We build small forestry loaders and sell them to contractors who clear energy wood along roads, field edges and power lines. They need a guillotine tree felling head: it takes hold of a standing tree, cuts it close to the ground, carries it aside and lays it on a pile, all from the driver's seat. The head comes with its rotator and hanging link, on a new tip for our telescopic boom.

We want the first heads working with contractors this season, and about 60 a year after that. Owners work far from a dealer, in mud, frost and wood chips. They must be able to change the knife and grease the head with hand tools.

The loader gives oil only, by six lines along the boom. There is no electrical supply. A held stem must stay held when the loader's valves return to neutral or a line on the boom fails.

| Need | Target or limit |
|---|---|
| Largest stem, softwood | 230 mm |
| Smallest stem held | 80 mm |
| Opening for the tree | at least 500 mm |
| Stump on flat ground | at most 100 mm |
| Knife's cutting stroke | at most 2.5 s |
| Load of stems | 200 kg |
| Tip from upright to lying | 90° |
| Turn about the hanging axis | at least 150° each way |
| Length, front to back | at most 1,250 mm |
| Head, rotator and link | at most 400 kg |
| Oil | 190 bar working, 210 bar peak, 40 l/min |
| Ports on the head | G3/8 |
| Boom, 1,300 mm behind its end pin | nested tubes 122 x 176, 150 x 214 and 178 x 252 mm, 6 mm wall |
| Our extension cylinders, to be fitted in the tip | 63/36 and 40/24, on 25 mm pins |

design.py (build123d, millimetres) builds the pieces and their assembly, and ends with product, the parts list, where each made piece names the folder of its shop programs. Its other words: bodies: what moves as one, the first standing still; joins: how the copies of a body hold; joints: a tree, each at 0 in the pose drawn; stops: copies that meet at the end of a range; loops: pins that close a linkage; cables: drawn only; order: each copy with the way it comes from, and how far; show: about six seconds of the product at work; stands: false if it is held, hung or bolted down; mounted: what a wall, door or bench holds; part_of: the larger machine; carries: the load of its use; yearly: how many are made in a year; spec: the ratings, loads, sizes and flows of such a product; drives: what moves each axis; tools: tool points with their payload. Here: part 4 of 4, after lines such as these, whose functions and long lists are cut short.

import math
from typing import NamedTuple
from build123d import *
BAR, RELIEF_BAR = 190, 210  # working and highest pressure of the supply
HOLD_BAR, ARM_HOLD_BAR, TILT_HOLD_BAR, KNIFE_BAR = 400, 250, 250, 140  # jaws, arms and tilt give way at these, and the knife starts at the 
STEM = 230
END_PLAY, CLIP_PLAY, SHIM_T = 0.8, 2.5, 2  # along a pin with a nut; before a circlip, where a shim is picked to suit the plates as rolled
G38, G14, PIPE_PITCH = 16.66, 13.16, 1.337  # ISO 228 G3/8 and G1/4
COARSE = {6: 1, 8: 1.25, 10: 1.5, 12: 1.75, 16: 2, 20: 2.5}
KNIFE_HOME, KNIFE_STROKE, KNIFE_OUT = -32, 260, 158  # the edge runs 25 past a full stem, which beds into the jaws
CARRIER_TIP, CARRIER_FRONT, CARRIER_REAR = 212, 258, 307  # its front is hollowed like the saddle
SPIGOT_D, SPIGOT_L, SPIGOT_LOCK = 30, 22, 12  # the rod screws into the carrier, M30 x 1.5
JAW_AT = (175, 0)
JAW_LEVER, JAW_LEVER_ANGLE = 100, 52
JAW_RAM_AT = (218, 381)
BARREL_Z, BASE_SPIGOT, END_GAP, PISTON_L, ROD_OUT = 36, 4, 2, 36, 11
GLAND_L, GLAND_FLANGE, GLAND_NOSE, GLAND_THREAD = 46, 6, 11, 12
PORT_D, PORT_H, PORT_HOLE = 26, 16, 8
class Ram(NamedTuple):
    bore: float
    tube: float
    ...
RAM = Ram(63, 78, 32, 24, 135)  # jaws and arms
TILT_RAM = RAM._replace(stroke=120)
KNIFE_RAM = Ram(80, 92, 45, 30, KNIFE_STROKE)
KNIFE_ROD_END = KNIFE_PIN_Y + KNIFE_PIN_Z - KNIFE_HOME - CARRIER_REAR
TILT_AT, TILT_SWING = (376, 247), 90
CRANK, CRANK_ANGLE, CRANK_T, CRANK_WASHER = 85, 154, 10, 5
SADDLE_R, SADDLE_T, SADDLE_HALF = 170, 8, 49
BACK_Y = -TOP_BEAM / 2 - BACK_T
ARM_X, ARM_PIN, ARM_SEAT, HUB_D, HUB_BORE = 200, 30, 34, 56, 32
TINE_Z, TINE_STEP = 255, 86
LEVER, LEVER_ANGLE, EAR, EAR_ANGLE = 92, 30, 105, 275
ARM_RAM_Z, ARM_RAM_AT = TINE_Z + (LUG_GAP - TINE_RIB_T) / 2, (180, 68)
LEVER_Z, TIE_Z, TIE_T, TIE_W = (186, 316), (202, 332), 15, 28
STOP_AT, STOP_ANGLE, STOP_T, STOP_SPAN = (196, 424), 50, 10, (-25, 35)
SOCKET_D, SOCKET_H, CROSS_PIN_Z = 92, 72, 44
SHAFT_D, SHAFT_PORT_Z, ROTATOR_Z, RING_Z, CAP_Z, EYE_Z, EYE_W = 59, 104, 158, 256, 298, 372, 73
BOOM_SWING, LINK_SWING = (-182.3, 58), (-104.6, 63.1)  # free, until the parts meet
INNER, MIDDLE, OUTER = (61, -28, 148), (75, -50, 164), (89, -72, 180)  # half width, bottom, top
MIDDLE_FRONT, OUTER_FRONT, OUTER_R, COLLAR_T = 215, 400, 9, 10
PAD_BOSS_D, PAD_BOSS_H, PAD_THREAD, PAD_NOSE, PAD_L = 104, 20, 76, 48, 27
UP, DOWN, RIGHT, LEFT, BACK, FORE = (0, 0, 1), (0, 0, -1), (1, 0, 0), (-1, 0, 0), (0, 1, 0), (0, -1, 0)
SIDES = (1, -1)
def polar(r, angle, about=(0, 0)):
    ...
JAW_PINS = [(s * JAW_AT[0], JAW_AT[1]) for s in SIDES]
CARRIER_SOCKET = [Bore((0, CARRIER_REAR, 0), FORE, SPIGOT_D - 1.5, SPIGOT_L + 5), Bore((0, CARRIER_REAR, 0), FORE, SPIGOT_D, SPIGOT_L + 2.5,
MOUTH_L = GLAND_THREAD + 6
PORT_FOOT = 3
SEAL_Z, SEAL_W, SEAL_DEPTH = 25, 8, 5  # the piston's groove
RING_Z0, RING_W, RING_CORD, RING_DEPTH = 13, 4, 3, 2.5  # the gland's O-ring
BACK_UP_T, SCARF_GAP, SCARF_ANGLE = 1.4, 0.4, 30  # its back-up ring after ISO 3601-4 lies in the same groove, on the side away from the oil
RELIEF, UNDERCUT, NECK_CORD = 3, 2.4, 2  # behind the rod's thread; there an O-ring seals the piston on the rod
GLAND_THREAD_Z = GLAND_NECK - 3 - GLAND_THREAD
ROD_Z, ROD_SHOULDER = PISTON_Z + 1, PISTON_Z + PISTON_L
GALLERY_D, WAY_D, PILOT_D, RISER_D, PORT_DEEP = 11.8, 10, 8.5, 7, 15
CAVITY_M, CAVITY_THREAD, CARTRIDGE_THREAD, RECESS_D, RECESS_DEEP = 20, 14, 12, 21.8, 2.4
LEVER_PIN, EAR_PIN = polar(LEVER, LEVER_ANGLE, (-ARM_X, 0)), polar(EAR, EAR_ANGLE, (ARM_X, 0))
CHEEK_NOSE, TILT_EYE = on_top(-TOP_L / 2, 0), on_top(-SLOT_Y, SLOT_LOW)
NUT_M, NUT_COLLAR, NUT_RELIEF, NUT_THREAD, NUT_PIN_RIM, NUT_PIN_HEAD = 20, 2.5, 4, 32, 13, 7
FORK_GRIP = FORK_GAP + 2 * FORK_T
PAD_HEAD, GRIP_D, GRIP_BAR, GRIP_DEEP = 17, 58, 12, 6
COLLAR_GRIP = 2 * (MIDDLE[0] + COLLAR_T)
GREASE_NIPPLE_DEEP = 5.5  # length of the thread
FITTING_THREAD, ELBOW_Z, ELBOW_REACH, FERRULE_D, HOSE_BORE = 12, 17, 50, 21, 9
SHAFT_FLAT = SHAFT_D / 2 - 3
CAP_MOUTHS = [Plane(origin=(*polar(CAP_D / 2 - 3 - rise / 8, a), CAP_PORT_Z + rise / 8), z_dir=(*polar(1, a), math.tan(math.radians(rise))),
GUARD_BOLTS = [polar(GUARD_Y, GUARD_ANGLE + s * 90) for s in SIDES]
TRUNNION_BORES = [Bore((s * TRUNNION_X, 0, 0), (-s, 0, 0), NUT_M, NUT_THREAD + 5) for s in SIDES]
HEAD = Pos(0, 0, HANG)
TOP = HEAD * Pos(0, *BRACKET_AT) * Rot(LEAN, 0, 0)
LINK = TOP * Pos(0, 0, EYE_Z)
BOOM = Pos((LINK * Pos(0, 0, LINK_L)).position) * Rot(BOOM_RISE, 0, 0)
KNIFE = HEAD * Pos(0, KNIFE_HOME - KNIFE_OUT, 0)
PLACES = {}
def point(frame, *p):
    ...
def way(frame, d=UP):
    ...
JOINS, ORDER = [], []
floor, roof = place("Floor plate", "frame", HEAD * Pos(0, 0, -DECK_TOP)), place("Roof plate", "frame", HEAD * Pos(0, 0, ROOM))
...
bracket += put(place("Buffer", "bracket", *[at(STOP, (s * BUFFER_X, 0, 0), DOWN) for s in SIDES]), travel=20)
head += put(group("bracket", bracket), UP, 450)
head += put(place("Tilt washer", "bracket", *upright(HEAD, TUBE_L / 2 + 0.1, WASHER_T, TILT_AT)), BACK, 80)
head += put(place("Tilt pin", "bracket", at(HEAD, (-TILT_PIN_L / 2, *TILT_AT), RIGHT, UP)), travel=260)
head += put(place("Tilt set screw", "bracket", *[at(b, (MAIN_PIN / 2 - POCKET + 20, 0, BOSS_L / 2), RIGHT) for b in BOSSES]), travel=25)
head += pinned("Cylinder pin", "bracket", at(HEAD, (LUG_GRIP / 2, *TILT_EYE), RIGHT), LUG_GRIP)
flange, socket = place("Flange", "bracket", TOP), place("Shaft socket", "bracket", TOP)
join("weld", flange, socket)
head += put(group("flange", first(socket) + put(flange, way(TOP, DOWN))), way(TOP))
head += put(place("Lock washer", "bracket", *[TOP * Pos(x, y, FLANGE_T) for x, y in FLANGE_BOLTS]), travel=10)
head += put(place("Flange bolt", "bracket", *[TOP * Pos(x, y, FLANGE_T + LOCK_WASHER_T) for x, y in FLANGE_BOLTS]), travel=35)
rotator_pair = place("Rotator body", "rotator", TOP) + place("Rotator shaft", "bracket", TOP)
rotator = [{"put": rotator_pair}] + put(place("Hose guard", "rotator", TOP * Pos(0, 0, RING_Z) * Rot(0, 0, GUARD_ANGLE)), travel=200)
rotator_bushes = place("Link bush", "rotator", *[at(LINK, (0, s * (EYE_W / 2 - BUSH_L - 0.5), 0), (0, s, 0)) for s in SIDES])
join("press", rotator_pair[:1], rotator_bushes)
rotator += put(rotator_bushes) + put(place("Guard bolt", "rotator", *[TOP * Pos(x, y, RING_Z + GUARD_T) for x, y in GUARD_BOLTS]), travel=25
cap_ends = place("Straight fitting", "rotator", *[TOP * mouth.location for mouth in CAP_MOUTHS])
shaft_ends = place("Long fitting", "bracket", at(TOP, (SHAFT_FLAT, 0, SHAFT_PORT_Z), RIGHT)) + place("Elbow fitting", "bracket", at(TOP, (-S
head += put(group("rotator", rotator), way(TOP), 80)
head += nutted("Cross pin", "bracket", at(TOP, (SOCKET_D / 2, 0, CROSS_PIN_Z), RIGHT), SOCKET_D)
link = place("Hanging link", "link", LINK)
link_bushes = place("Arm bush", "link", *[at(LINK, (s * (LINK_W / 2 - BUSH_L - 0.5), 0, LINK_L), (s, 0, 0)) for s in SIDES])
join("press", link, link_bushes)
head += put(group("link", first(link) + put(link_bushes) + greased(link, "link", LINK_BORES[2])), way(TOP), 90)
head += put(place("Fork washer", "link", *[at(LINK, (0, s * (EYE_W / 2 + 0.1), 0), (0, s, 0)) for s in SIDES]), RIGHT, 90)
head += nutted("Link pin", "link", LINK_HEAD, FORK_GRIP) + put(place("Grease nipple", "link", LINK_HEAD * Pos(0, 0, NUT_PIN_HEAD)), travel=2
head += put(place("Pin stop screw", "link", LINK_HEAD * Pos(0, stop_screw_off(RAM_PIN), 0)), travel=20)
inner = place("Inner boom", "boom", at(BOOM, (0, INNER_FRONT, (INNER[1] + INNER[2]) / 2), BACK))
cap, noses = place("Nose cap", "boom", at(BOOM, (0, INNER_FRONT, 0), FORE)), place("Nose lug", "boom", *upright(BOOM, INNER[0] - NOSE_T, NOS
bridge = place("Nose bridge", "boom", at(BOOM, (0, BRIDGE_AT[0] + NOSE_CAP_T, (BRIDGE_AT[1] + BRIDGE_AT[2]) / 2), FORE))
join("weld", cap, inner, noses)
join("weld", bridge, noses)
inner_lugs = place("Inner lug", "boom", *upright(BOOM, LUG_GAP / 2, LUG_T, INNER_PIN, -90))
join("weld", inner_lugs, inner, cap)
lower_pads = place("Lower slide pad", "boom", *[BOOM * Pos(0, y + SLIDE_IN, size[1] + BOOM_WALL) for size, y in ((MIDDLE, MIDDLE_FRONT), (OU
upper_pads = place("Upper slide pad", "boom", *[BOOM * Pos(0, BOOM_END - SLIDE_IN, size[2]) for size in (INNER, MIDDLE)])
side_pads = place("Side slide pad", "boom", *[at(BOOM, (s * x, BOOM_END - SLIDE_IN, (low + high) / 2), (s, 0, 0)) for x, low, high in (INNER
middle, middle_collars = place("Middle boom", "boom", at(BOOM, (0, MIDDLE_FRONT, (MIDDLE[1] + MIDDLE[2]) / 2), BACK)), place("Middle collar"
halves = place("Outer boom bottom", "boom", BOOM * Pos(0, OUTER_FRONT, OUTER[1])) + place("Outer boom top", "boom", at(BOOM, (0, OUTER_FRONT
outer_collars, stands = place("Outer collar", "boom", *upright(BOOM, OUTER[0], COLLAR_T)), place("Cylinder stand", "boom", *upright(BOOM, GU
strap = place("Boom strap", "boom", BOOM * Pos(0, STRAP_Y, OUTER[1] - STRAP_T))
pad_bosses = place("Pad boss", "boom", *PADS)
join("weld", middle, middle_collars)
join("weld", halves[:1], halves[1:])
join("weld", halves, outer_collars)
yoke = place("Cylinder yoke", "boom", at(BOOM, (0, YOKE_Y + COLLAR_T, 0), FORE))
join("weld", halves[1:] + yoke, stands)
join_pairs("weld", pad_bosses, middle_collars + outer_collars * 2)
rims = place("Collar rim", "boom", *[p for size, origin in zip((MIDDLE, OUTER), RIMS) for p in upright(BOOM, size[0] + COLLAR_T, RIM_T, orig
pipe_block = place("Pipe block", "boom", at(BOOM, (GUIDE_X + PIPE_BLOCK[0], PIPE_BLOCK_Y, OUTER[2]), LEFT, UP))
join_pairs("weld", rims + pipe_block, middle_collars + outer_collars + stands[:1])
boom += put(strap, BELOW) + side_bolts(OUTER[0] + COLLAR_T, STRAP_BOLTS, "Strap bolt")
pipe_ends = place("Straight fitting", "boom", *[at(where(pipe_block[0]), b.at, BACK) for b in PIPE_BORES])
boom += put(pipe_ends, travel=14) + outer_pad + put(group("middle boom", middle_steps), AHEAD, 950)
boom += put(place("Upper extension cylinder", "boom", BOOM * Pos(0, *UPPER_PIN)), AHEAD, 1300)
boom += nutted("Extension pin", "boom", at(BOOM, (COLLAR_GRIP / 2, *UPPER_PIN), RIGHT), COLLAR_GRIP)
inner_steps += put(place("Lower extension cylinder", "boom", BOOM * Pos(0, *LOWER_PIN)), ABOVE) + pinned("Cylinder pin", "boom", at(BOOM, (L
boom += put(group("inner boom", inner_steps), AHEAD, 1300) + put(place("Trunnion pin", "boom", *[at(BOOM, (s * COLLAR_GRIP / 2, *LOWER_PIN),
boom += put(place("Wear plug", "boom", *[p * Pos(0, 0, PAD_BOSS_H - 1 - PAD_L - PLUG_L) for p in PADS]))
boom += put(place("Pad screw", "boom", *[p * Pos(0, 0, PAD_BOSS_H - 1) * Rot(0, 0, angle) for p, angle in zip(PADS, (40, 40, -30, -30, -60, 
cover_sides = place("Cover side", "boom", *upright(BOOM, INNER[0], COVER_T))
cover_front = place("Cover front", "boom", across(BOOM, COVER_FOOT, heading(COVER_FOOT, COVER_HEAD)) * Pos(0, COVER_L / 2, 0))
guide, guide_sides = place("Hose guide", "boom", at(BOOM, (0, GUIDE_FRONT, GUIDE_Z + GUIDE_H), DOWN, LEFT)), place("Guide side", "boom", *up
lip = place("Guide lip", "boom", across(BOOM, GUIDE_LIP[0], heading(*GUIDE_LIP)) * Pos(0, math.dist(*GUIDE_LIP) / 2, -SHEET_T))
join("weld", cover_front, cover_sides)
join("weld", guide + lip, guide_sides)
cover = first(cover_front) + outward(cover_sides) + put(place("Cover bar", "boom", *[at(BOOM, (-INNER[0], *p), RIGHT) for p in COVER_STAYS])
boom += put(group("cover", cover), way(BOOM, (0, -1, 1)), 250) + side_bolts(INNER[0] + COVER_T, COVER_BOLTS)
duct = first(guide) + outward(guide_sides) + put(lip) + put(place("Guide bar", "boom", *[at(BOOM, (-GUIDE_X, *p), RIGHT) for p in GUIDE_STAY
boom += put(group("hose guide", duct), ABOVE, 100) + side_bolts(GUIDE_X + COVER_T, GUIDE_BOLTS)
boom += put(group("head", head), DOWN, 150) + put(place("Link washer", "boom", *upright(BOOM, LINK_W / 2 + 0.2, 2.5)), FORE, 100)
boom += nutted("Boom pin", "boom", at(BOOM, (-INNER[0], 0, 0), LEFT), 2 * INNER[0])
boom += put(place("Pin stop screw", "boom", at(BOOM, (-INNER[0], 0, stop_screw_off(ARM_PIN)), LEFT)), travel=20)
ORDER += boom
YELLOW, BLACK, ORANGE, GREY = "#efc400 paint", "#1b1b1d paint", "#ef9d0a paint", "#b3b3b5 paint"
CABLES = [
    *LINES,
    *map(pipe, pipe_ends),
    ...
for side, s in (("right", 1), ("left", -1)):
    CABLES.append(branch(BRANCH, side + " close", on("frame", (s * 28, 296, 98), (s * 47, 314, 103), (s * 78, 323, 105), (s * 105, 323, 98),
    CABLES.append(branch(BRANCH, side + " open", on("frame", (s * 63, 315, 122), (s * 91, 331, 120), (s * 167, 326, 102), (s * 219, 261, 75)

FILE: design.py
S355, S235, WEAR, PIN_STEEL, IRON, ACETAL = "structural steel S355", "mild steel S235", "wear steel 450 HB", "alloy steel 42CrMo4", "ductile iron", "acetal (POM)"


def made(material, finish, *names):
    return {name: {"folder": name.lower().replace(" ", "_"), "material": material, "finish": finish} for name in names}


def bought(what, material, finish, grams, *threads):
    return {"bought": what, "material": material, "finish": finish, "grams": grams} | ({"threads": list(threads)} if threads else {})


def thread(male, d, pitch, start, end):
    return {"male": male, "d": d, "pitch": pitch, "from": list(start), "to": list(end)}


def stud(d, pitch, length):
    return thread(True, d, pitch, (0, 0, 0), (0, 0, -length))


def seals(kind, ram):
    root = ram.bore - 2 * RING_DEPTH
    return {
        f"{kind}piston seal".capitalize(): bought(f"double-acting piston seal {ram.bore} x {ram.bore - 2 * SEAL_DEPTH} x 7.6, 400 bar", "rubber NBR", "black rubber", round(ram.bore / 7)),
        f"{kind}rod seal".capitalize(): bought(f"hydraulic rod seal {ram.rod} x {ram.rod + 10} x 7, polyurethane u-cup, 400 bar", "TPU", "blue", round(ram.rod / 8)),
        f"{kind}wiper".capitalize(): bought(f"metal-cased rod wiper {ram.rod} x {ram.rod + 10} x 7", "rubber NBR", "black rubber", round(ram.rod / 4)),
        f"{kind}piston guide ring".capitalize(): bought(f"split piston guide ring {ram.bore} x {ram.bore - 3} x 5.4, ISO 10766", "acetal (POM)", "black plastic", 2) | {"flexible": True},
        f"{kind}rod guide ring".capitalize(): bought(f"split rod guide ring {ram.rod} x {ram.rod + 3} x 5.4, ISO 10766", "acetal (POM)", "black plastic", 1.4) | {"flexible": True},
        f"{kind}gland ring".capitalize(): {"bought": f"ORING {root:g}x{RING_CORD}"},
        f"{kind}gland back-up ring".capitalize(): bought(f"scarf-cut PTFE back-up ring {root:g} x {ram.bore} x {BACK_UP_T}, ISO 3601-4", "PTFE", "white plastic", round(ram.bore / 42, 1)) | {"flexible": True},
        f"{kind}piston ring".capitalize(): {"bought": f"ORING {ram.thread - 3}x{NECK_CORD}"},
    }


TURN = 170  # each way
ROTATOR = f"hydraulic rotator, vane motor, 4.5 t, 900 N m, {2 * TURN} degrees between built-in stops, bushed eye, shaft 59 with two oil ways"
CARTRIDGE = thread(True, CAVITY_M, 1.5, (0, 0, -RECESS_DEEP), (0, 0, -CARTRIDGE_THREAD))


def load_valve(ratio, bar):
    return bought(f"air-vented three-port load-holding cartridge valve, load on the nose, pilot ratio {ratio}:1, M20x1.5, 420 bar, set to {bar} bar", "steel", "zinc steel", 180, CARTRIDGE)


PIECES = {
    **made(S355, BLACK, "Floor plate", "Roof plate", "Side wall", "Bulkhead", "Jaw lug", "Knife carrier", "Jaw filler", "Jaw hub", "Jaw boss", "Lug pad", "Ear doubler", "Hood runner", "Keeper", "Flange", "Shaft socket"),
    **made(S235, BLACK, "Hood", "Hood end", "Hose guard", "Cover side", "Cover front", "Cover bar", "Guide side", "Guide bar", "Guide lip", "Hose guide"),
    **made(WEAR, BLACK, "Jaw plate"),
    **made(WEAR, YELLOW, "Tine rib", "Cylinder ear"),
    **made(WEAR, "blackened steel", "Blade", "Right knife rib", "Left knife rib"),
    **made("phosphor bronze", "bronze", "Guide rail"),
    **made(S355, ORANGE, "Cylinder eye", "Cylinder base", "Cylinder barrel", "Port boss", "Knife cylinder base", "Knife cylinder barrel", "Knife port boss"),
    **made(S355, "chrome", "Piston rod", "Tilt piston rod", "Knife piston rod"),
    **made(IRON, "cast iron", "Piston", "Knife piston"),
    **made(IRON, ORANGE, "Gland", "Knife gland"),
    **made(PIN_STEEL, "zinc steel", "Jaw pin", "Knife pin", "Cylinder pin", "Jaw rod pin", "Extension pin", "Boom pin"),
    **made(PIN_STEEL, "blackened steel", "Link pin", "Cross pin"),
    **made(PIN_STEEL, GREY, "Trunnion pin"),
    **made(PIN_STEEL, YELLOW, "Arm pin", "Tilt pin", "Lever pin"),
    **made(S355, YELLOW, "Base plate", "Front beam", "Top beam", "Post", "Cross beam", "Stay", "Anvil", "Tilt lug", "Tilt tube", "Tilt crank", "Anchor lug", "Valve block", "Saddle", "Saddle rib", "Saddle gusset", "Saddle brace", "Saddle back"),
    **made(S355, YELLOW, "Right tine face", "Left tine face", "Twin arm hub", "Single arm hub", "Arm spacer", "Arm lever", "Tie ear", "Tie link", "Lever spacer", "Lever boss", "Tie sleeve"),
    **made(S355, YELLOW, "Cheek", "Top plate", "Front plate", "Horn", "Stop plate", "Tilt eye lug", "Tilt boss"),
    **made("cast steel", BLACK, "Hanging link"),
    **made(S355, GREY, "Nose lug", "Nose bridge", "Nose cap", "Inner boom", "Middle boom", "Outer boom top", "Outer boom bottom", "Middle collar", "Outer collar", "Boom strap", "Pad boss", "Cylinder stand", "Cylinder yoke"),
    **made(S355, GREY, "Inner lug", "Collar rim", "Pipe block"),
    **made(S355, "zinc steel", "Pad screw", "Crank washer"),
    **made(ACETAL, "black plastic", "Lower slide pad", "Upper slide pad", "Side slide pad", "Wear plug"),
    "Rotator body": bought(ROTATOR, "steel", BLACK, 19000, *[thread(False, G38, PIPE_PITCH, mouth.origin, mouth.offset(-PORT_DEEP).origin) for mouth in CAP_MOUTHS],
                           *[thread(False, 10, 1.5, (*p, RING_Z), (*p, RING_Z - 16)) for p in GUARD_BOLTS]),
    "Rotator shaft": bought(ROTATOR, "steel", "blackened steel", 5000, *[thread(False, G38, PIPE_PITCH, *[(s * r, 0, SHAFT_PORT_Z) for r in (SHAFT_FLAT, SHAFT_FLAT - PORT_DEEP)]) for s in SIDES]),
    "Upper extension cylinder": bought("crane extension cylinder 63/36, its front end", "steel", BLACK, 12000),
    "Lower extension cylinder": bought("crane extension cylinder 40/24 with head trunnion, its front end", "steel", BLACK, 8000,
                                       *[thread(False, NUT_M, COARSE[NUT_M], b.at, Vector(b.at) + Vector(b.along) * b.depth) for b in TRUNNION_BORES]),
    "Sequence valve": bought(f"air-vented sequence cartridge valve with reverse check, inlet on the nose, M20x1.5, set to {KNIFE_BAR} bar", "steel", "zinc steel", 160, CARTRIDGE),
    "Holding valve": load_valve(5, HOLD_BAR),
    "Arm holding valve": load_valve(1, ARM_HOLD_BAR),
    "Counterbalance valve": load_valve(3, TILT_HOLD_BAR),
    "Screw plug": bought("screw plug DIN908 G1/4 with captive seal, hexagon socket 6", "steel", "zinc steel", 16, stud(G14, PIPE_PITCH, 12)),
    # An adapter and its swivel hose end are drawn as one; the adapter is screwed in first
    "Straight fitting": bought("straight adapter G3/8 with swivel hose end, heavy series, 420 bar", "steel", "zinc steel", 110, stud(G38, PIPE_PITCH, FITTING_THREAD)),
    "Long fitting": bought("long straight adapter G3/8 with swivel hose end, heavy series, 420 bar", "steel", "zinc steel", 170, stud(G38, PIPE_PITCH, FITTING_THREAD)),
    "Elbow fitting": bought("adjustable elbow G3/8 with swivel hose end, heavy series, 420 bar", "steel", "zinc steel", 140, stud(G38, PIPE_PITCH, FITTING_THREAD)),
    **seals("", RAM),
    **seals("knife ", KNIFE_RAM),
    "Main bush": bought("wrapped bronze bush 35 x 39 x 30", "phosphor bronze", "bronze", 60),
    "Jaw bush": bought("wrapped bronze bush 40 x 44 x 30", "phosphor bronze", "bronze", 68),
    "Link bush": bought("wrapped bronze bush 25 x 28 x 30", "phosphor bronze", "bronze", 32),
    "Arm bush": bought("wrapped bronze bush 30 x 34 x 30", "phosphor bronze", "bronze", 52),
    "Eye bush": bought("steel-backed PTFE dry bush 25 x 28 x 25, 250 MPa", "steel", "steel", 24),
    "Tie bush": bought("steel-backed PTFE dry bush 25 x 28 x 15, 250 MPa", "steel", "steel", 14),
    "Jaw washer": bought("support ring DIN 988 40 x 50 x 2.5", "spring steel", "blackened steel", 14),
    "Tilt washer": bought("shim ring DIN 988 35 x 45 x 1.5", "steel", "steel", 7),
    "Arm washer": bought("shim ring DIN 988 30 x 42 x 1.5", "steel", "steel", 8),
    "Link washer": bought("support ring DIN 988 30 x 42 x 2.5", "spring steel", "blackened steel", 13),
    "Fork washer": bought("support ring DIN 988 25 x 35 x 2", "spring steel", "blackened steel", 7),
    "Clip shim": bought("shim ring DIN 988 25 x 35 x 2", "steel", "zinc steel", 7),
    "Lock washer": bought("wedge-lock washer pair M12, 13 x 19.5 x 2.5", "hardened steel", "zinc steel", 3),
    "Circlip": bought("shaft circlip DIN 471 25 x 1.2, groove 23.9 x 1.3", "spring steel", "blackened spring steel", 1.838) | {"flexible": True},

    "Grease nipple": bought("grease nipple M8x1, DIN 71412 A, straight", "zinc steel", "zinc steel", 4.4, thread(True, 8, 1, (0, 0, -GREASE_NIPPLE_DEEP), (0, 0, 0))),
    "Buffer": bought("rubber stop buffer 45 x 30 with M8 stud", "rubber NR", "black rubber", 80, stud(8, 1.25, STOP_T)),
    "Saddle screw": {"bought": "ISO7380 M10x25", "finish": "blackened steel"},
    **{name: {"bought": what} for name, what in {
        "Pin washer": "ISO7089 M20", "Lock nut": "ISO7040 M20", "Rod set screw": "ISO4026 M8x8", "Rail screw": "ISO10642 M8x25", "Block screw": "ISO10642 M8x25", "Rib screw": "ISO10642 M10x30",
        "Blade screw": "ISO10642 M12x35", "Pin stop screw": "ISO4762 M8x10", "Hood screw": "ISO7380 M8x16", "Keeper screw": "ISO7380 M8x16", "Arm set screw": "ISO4026 M10x30", "Tilt set screw": "ISO4026 M10x20",
        "Frame bolt": "ISO4017 M12x25", "Flange bolt": "ISO4017 M12x30", "Saddle bolt": "ISO4017 M10x25", "Guard bolt": "ISO4017 M10x20", "Boom bolt": "ISO4017 M10x20", "Strap bolt": "ISO4017 M10x25"}.items()},
}
for kind, ram in (("", RAM), ("knife ", KNIFE_RAM)):
    for piece, male, d, start, end in (("cylinder barrel", False, ram.bore + 3, ram.barrel_l, ram.barrel_l - MOUTH_L), ("gland", True, ram.bore + 3, GLAND_THREAD_Z, GLAND_THREAD_Z + GLAND_THREAD),
                                       ("piston", False, ram.thread, PISTON_L, 0), ("piston rod", True, ram.thread, ROD_Z, ROD_SHOULDER - RELIEF)):
        PIECES[(kind + piece).capitalize()]["threads"] = [thread(male, d, 1.5, (0, 0, start), (0, 0, end))]
PIECES["Knife piston rod"]["threads"] += [thread(True, SPIGOT_D, 1.5, (0, 0, KNIFE_ROD_END + SPIGOT_L), (0, 0, KNIFE_ROD_END + RELIEF))]
PIECES["Knife carrier"]["threads"] = [thread(False, SPIGOT_D, 1.5, (0, CARRIER_REAR, 0), (0, CARRIER_REAR - CARRIER_SOCKET[1].depth, 0))]
for piece, grip in (("Boom pin", 2 * INNER[0]), ("Link pin", FORK_GRIP), ("Cross pin", SOCKET_D), ("Extension pin", COLLAR_GRIP), ("Trunnion pin", COLLAR_T)):
    PIECES[piece]["threads"] = [thread(True, NUT_M, COARSE[NUT_M], (0, 0, -grip - END_PLAY - NUT_THREAD), (0, 0, -grip - END_PLAY - NUT_COLLAR - NUT_RELIEF))]
for piece in ("Port boss", "Knife port boss"):
    PIECES[piece]["threads"] = [thread(False, G38, PIPE_PITCH, (0, 0, PORT_H), (0, 0, -PORT_FOOT))]
PIECES["Pad boss"]["threads"] = [thread(False, PAD_THREAD, 2, (0, 0, PAD_BOSS_H), (0, 0, 0))]
PIECES["Pad screw"]["threads"] = [stud(PAD_THREAD, 2, PAD_HEAD)]
for piece in ("Cylinder eye", "Cylinder base", "Cylinder barrel", "Port boss", "Gland"):  # the tilt cylinder is painted like its bracket
    PIECES["Yellow " + piece.lower()] = PIECES[piece] | {"finish": YELLOW}
PIECES["Yellow cylinder barrel"] |= {"folder": "tilt_cylinder_barrel", "threads": [thread(False, TILT_RAM.bore + 3, 1.5, (0, 0, TILT_RAM.barrel_l), (0, 0, TILT_RAM.barrel_l - MOUTH_L))]}
PIECES["Tilt piston rod"]["threads"] = PIECES["Piston rod"]["threads"]
PIECES |= made(S355, YELLOW, "Anchor post") | made(S355, ORANGE, "Jaw cylinder eye") | made(PIN_STEEL, "zinc steel", "Jaw cylinder pin")
PIECES |= {
    "Jaw eye bush": bought("steel-backed PTFE dry bush 35 x 39 x 30, 250 MPa at rest, 140 swinging", "steel", "steel", 52),
    "Jaw clip shim": bought("shim ring DIN 988 35 x 45 x 2", "steel", "zinc steel", 10),
    "Jaw circlip": bought("shaft circlip DIN 471 35 x 1.5, groove 33 x 1.6", "spring steel", "blackened spring steel", 4.066) | {"flexible": True},
}

BODIES = {"boom": []}
for piece, known in PLACES.items():
    for k, (body, _) in enumerate(known):
        BODIES.setdefault(body, []).append(f"{piece}-{k + 1}")


def hinge(name, on, moves, origin, axis, limits=None, **more):
    return {"name": name, "type": "hinge", "on": on, "moves": moves, "at": origin, "axis": list(axis)} | ({"range": list(limits)} if limits else {}) | more


class Linkage(NamedTuple):
    """A cylinder between an anchor and the pin of a lever; sense is the way that the lever turns as the rod goes out."""
    pivot: tuple
    lever: float
    angle: float
    sense: int
    anchor: tuple
    ram: Ram

    def length(self, turn):
        return math.dist(polar(self.lever, self.angle + self.sense * turn, self.pivot), self.anchor)

    def travel(self, turn):
        return round(self.length(turn) - self.length(0), 2)

    def turn(self, travel):
        span = math.dist(self.pivot, self.anchor)
        spread = [math.acos((span**2 + self.lever**2 - (self.length(0) + s) ** 2) / (2 * span * self.lever)) for s in (travel, 0)]
        return math.degrees(spread[0] - spread[1])

    @property
    def ends(self):
        return [round(self.ram.closed + s - self.length(0), 2) for s in (-END_GAP, self.ram.stroke + END_GAP)]

    @property
    def swing(self):
        return [round(self.turn(s), 1) for s in self.ends]


JAW_DRIVE = Linkage(JAW_AT, JAW_LEVER, JAW_LEVER_ANGLE, -1, JAW_RAM_AT, RAM)
ARM_DRIVE = Linkage((-ARM_X, 0), LEVER, LEVER_ANGLE, 1, ARM_RAM_AT, RAM)
TILT_DRIVE = Linkage(TILT_AT, CRANK, CRANK_ANGLE, 1, TILT_EYE, TILT_RAM)


def ram_joints(name, ram, on_body, linkage):
    """The barrel swings on its pin, and the rod slides in it."""
    return [hinge(name + " barrel", on_body, name + " barrel", point(ram["frame"], 0, 0, 0), ram["pins"]),
            {"name": name + " rod", "type": "slide", "on": name + " barrel", "moves": name + " rod", "at": ram["tip"], "axis": ram["axis"], "range": linkage.ends}]


def drive(joint, by, rated, speed, peak=None):
    return {"joint": joint, "by": by, "rated": round(rated, -1), "peak": round(peak or rated * RELIEF_BAR / BAR, -1), "speed": speed}


RAMS = (("right jaw", JAW_RAMS["right"], "frame", "right jaw", JAW_DRIVE), ("left jaw", JAW_RAMS["left"], "frame", "left jaw", JAW_DRIVE),
        ("arm", arm_ram, "single arm", "frame", ARM_DRIVE), ("tilt", tilt_ram, "bracket", "frame", TILT_DRIVE))
KNIFE_RANGE = (-KNIFE_OUT - END_GAP, KNIFE_STROKE - KNIFE_OUT + END_GAP)
JAWS_SHUT, ARMS_SHUT, KNIFE_THROUGH = 64.5, 57, KNIFE_STROKE - KNIFE_OUT  # on a full stem
AIM, ASIDE = -25, 30
AIMED, TIPPED = (-2, -6), (-15, -3)
PAYLOAD = 200  # kg of stems


def pose(seconds, knife, jaws, arms, turn=0, tilt=0, swing=(0, 0)):
    rods = {"right jaw rod": JAW_DRIVE.travel(jaws), "left jaw rod": JAW_DRIVE.travel(jaws), "arm rod": ARM_DRIVE.travel(arms), "tilt rod": TILT_DRIVE.travel(tilt)}
    return {"move": {"knife": knife, "rotator": turn, "boom pin": swing[0], "link pin": swing[1]} | rods, "seconds": seconds}


product = {
    "name": "Guillotine felling head 230",
    "yearly": 60,
    "pieces": PIECES,
    "bodies": BODIES,  # the crane's telescope is drawn in and counts as one body
    # Screws are class 10.9. Those without a lock nut or washer, the pistons and the glands are set with thread locker. Weld beads aren't drawn
    "joins": JOINS,
    "joints": [
        # The head hangs free on two crossed pins, and its own weight centres it. The ranges end where the link meets the nose lugs and the rotator's body;
        # hoses and ground keep the swing to about 45 degrees in work
        hinge("boom pin", "boom", "link", point(BOOM, 0, 0, 0), RIGHT, BOOM_SWING, holds_by="load"),
        hinge("link pin", "link", "rotator", point(LINK, 0, 0, 0), way(LINK, BACK), LINK_SWING, holds_by="load"),
        # The tilt's hoses pass outside the rotator, so this is the version with stops, which end the turn before their loop is used up
        hinge("rotator", "rotator", "bracket", point(TOP, 0, 0, ROTATOR_Z), way(TOP), (-TURN, TURN)),
        hinge("tilt", "bracket", "frame", point(HEAD, 0, *TILT_AT), RIGHT, TILT_DRIVE.swing),
        {"name": "knife", "type": "slide", "on": "frame", "moves": "knife", "at": point(KNIFE, 0, CARRIER_REAR, 0), "axis": list(FORE), "range": list(KNIFE_RANGE)},
        hinge("right jaw", "frame", "right jaw", point(HEAD, *JAW_PINS[0], 0), DOWN, JAW_DRIVE.swing),
        hinge("left jaw", "frame", "left jaw", point(HEAD, *JAW_PINS[1], 0), UP, JAW_DRIVE.swing),
        hinge("arms", "frame", "single arm", point(SINGLE, 0, 0, TINE_Z), UP, ARM_DRIVE.swing),
        # The twin arm, the ties and the barrels swing only as far as their loops take them
        hinge("twin arm", "frame", "twin arm", point(TWIN, 0, 0, TINE_Z), DOWN),
        *[hinge(body, "single arm", body, point(HEAD, *LEVER_PIN, z + TIE_T / 2), UP) for body, z in zip(("lower tie", "upper tie"), TIE_Z)],
        *[joint for name, ram, on_body, _, linkage in RAMS for joint in ram_joints(name, ram, on_body, linkage)],
    ],
    "stops": [
        *[{"joint": "boom pin", "at": end, "between": link + noses[:1]} for end in BOOM_SWING],
        *[{"joint": "link pin", "at": end, "between": rotator_pair[:1] + link} for end in LINK_SWING],
        {"joint": "knife", "at": KNIFE_RANGE[0], "between": ["Knife piston-1", "Knife cylinder base-1"]},
        {"joint": "knife", "at": KNIFE_RANGE[1], "between": ["Knife piston-1", "Knife gland-1"]},
    ],
    "loops": [
        *[{"between": [name + " rod", works], "at": ram["tip"], "axis": ram["pins"]} for name, ram, _, works, _ in RAMS],
        *[{"between": [body, "twin arm"], "at": point(HEAD, *EAR_PIN, z + TIE_T / 2), "axis": list(UP)} for body, z in zip(("lower tie", "upper tie"), TIE_Z)],
    ],
    "drives": [  # at 190 bar each jaw grips a full stem with 5.6 kN m and holds 11.7, the arms grip with 4.3 to 5.4, and the head is raised with 2.2 to 3.7
        drive("rotator", rotator_pair, 900, 120, 1100),
        drive("tilt rod", tilt_ram["by"], RAM.pull, 50),
        drive("knife", knife_ram["by"], KNIFE_RAM.push, 135),
        drive("right jaw rod", JAW_RAMS["right"]["by"], RAM.push, 70),
        drive("left jaw rod", JAW_RAMS["left"]["by"], RAM.push, 70),
        drive("arm rod", arm_ram["by"], RAM.push, 70),
    ],
    "tools": [{"on": "Saddle-1", "at": point(HEAD, 0, BACK_Y - SADDLE_T - STEM / 2, TINE_Z), "payload_kg": PAYLOAD}],
    "carries": [{"on": faces, "newtons": 10 * PAYLOAD}],
    "cables": CABLES,
    "order": ORDER,  # weldments are reamed and painted before their bushes go in, and the hoses are laid last
    "show": [
        pose(1.2, -KNIFE_OUT, 0, -4, AIM, 0, AIMED),
        pose(1.4, -KNIFE_OUT, JAWS_SHUT, ARMS_SHUT, AIM, 0, AIMED),
        pose(2, KNIFE_THROUGH, JAWS_SHUT, ARMS_SHUT, AIM, 0, AIMED),
        pose(2.4, KNIFE_THROUGH, JAWS_SHUT, ARMS_SHUT, ASIDE, TILT_SWING, TIPPED),
        pose(2, -KNIFE_OUT, 0, 0, ASIDE, TILT_SWING, TIPPED),
        pose(2.4, -KNIFE_OUT, 0, 0),
    ],
    "stands": False,
    "mounted": halves[:1],
    "part_of": "forestry loader",

    "spec": {
        "grams": 475000,  # my estimate: head 260 kg, rotator and link 45 kg, and 170 kg of boom
        "mates": [["Valve block-1", "G3/8"]],
        "work": [
            {"drive": "knife", "by": "fluid", "out": "knife", "travel": KNIFE_STROKE, "newtons": 95000, "rated": round(KNIFE_RAM.push)},
            {"drive": "right jaw rod", "by": "fluid", "out": "right jaw", "travel": 85, "newtons": 2000000, "rated": round(RAM.push)},
            {"drive": "arm rod", "by": "fluid", "out": "arms", "travel": 100, "newtons": 2000000, "rated": round(RAM.push)},
            {"drive": "tilt rod", "by": "fluid", "out": "tilt", "travel": TILT_SWING, "newtons": 2000000, "rated": round(RAM.pull)},
        ],
        "loads": [
            {"joint": "knife", "newtons": 95000},
            {"joint": "right jaw", "newton_metres": 11700},
            {"joint": "arms", "newton_metres": 5400},
            {"joint": "tilt", "newton_metres": 3700},
            {"in": "Knife cylinder barrel-1", "bar": RELIEF_BAR},
            *[{"in": vessel, "bar": HOLD_BAR} for vessel in ("Cylinder barrel-1", "Valve block-1")],
        ],
        "flows": [{"of": "hydraulic oil", "bar": BAR, "in": point(MOUTHS[a], 0, 0, -PORT_DEEP), "out": point(MOUTHS[b], 0, 0, -PORT_DEEP), "bore": 8}
                  for a, b in (("open feed", "knife back"), ("open feed", "right open"), ("open feed", "left open"))],
    },
}
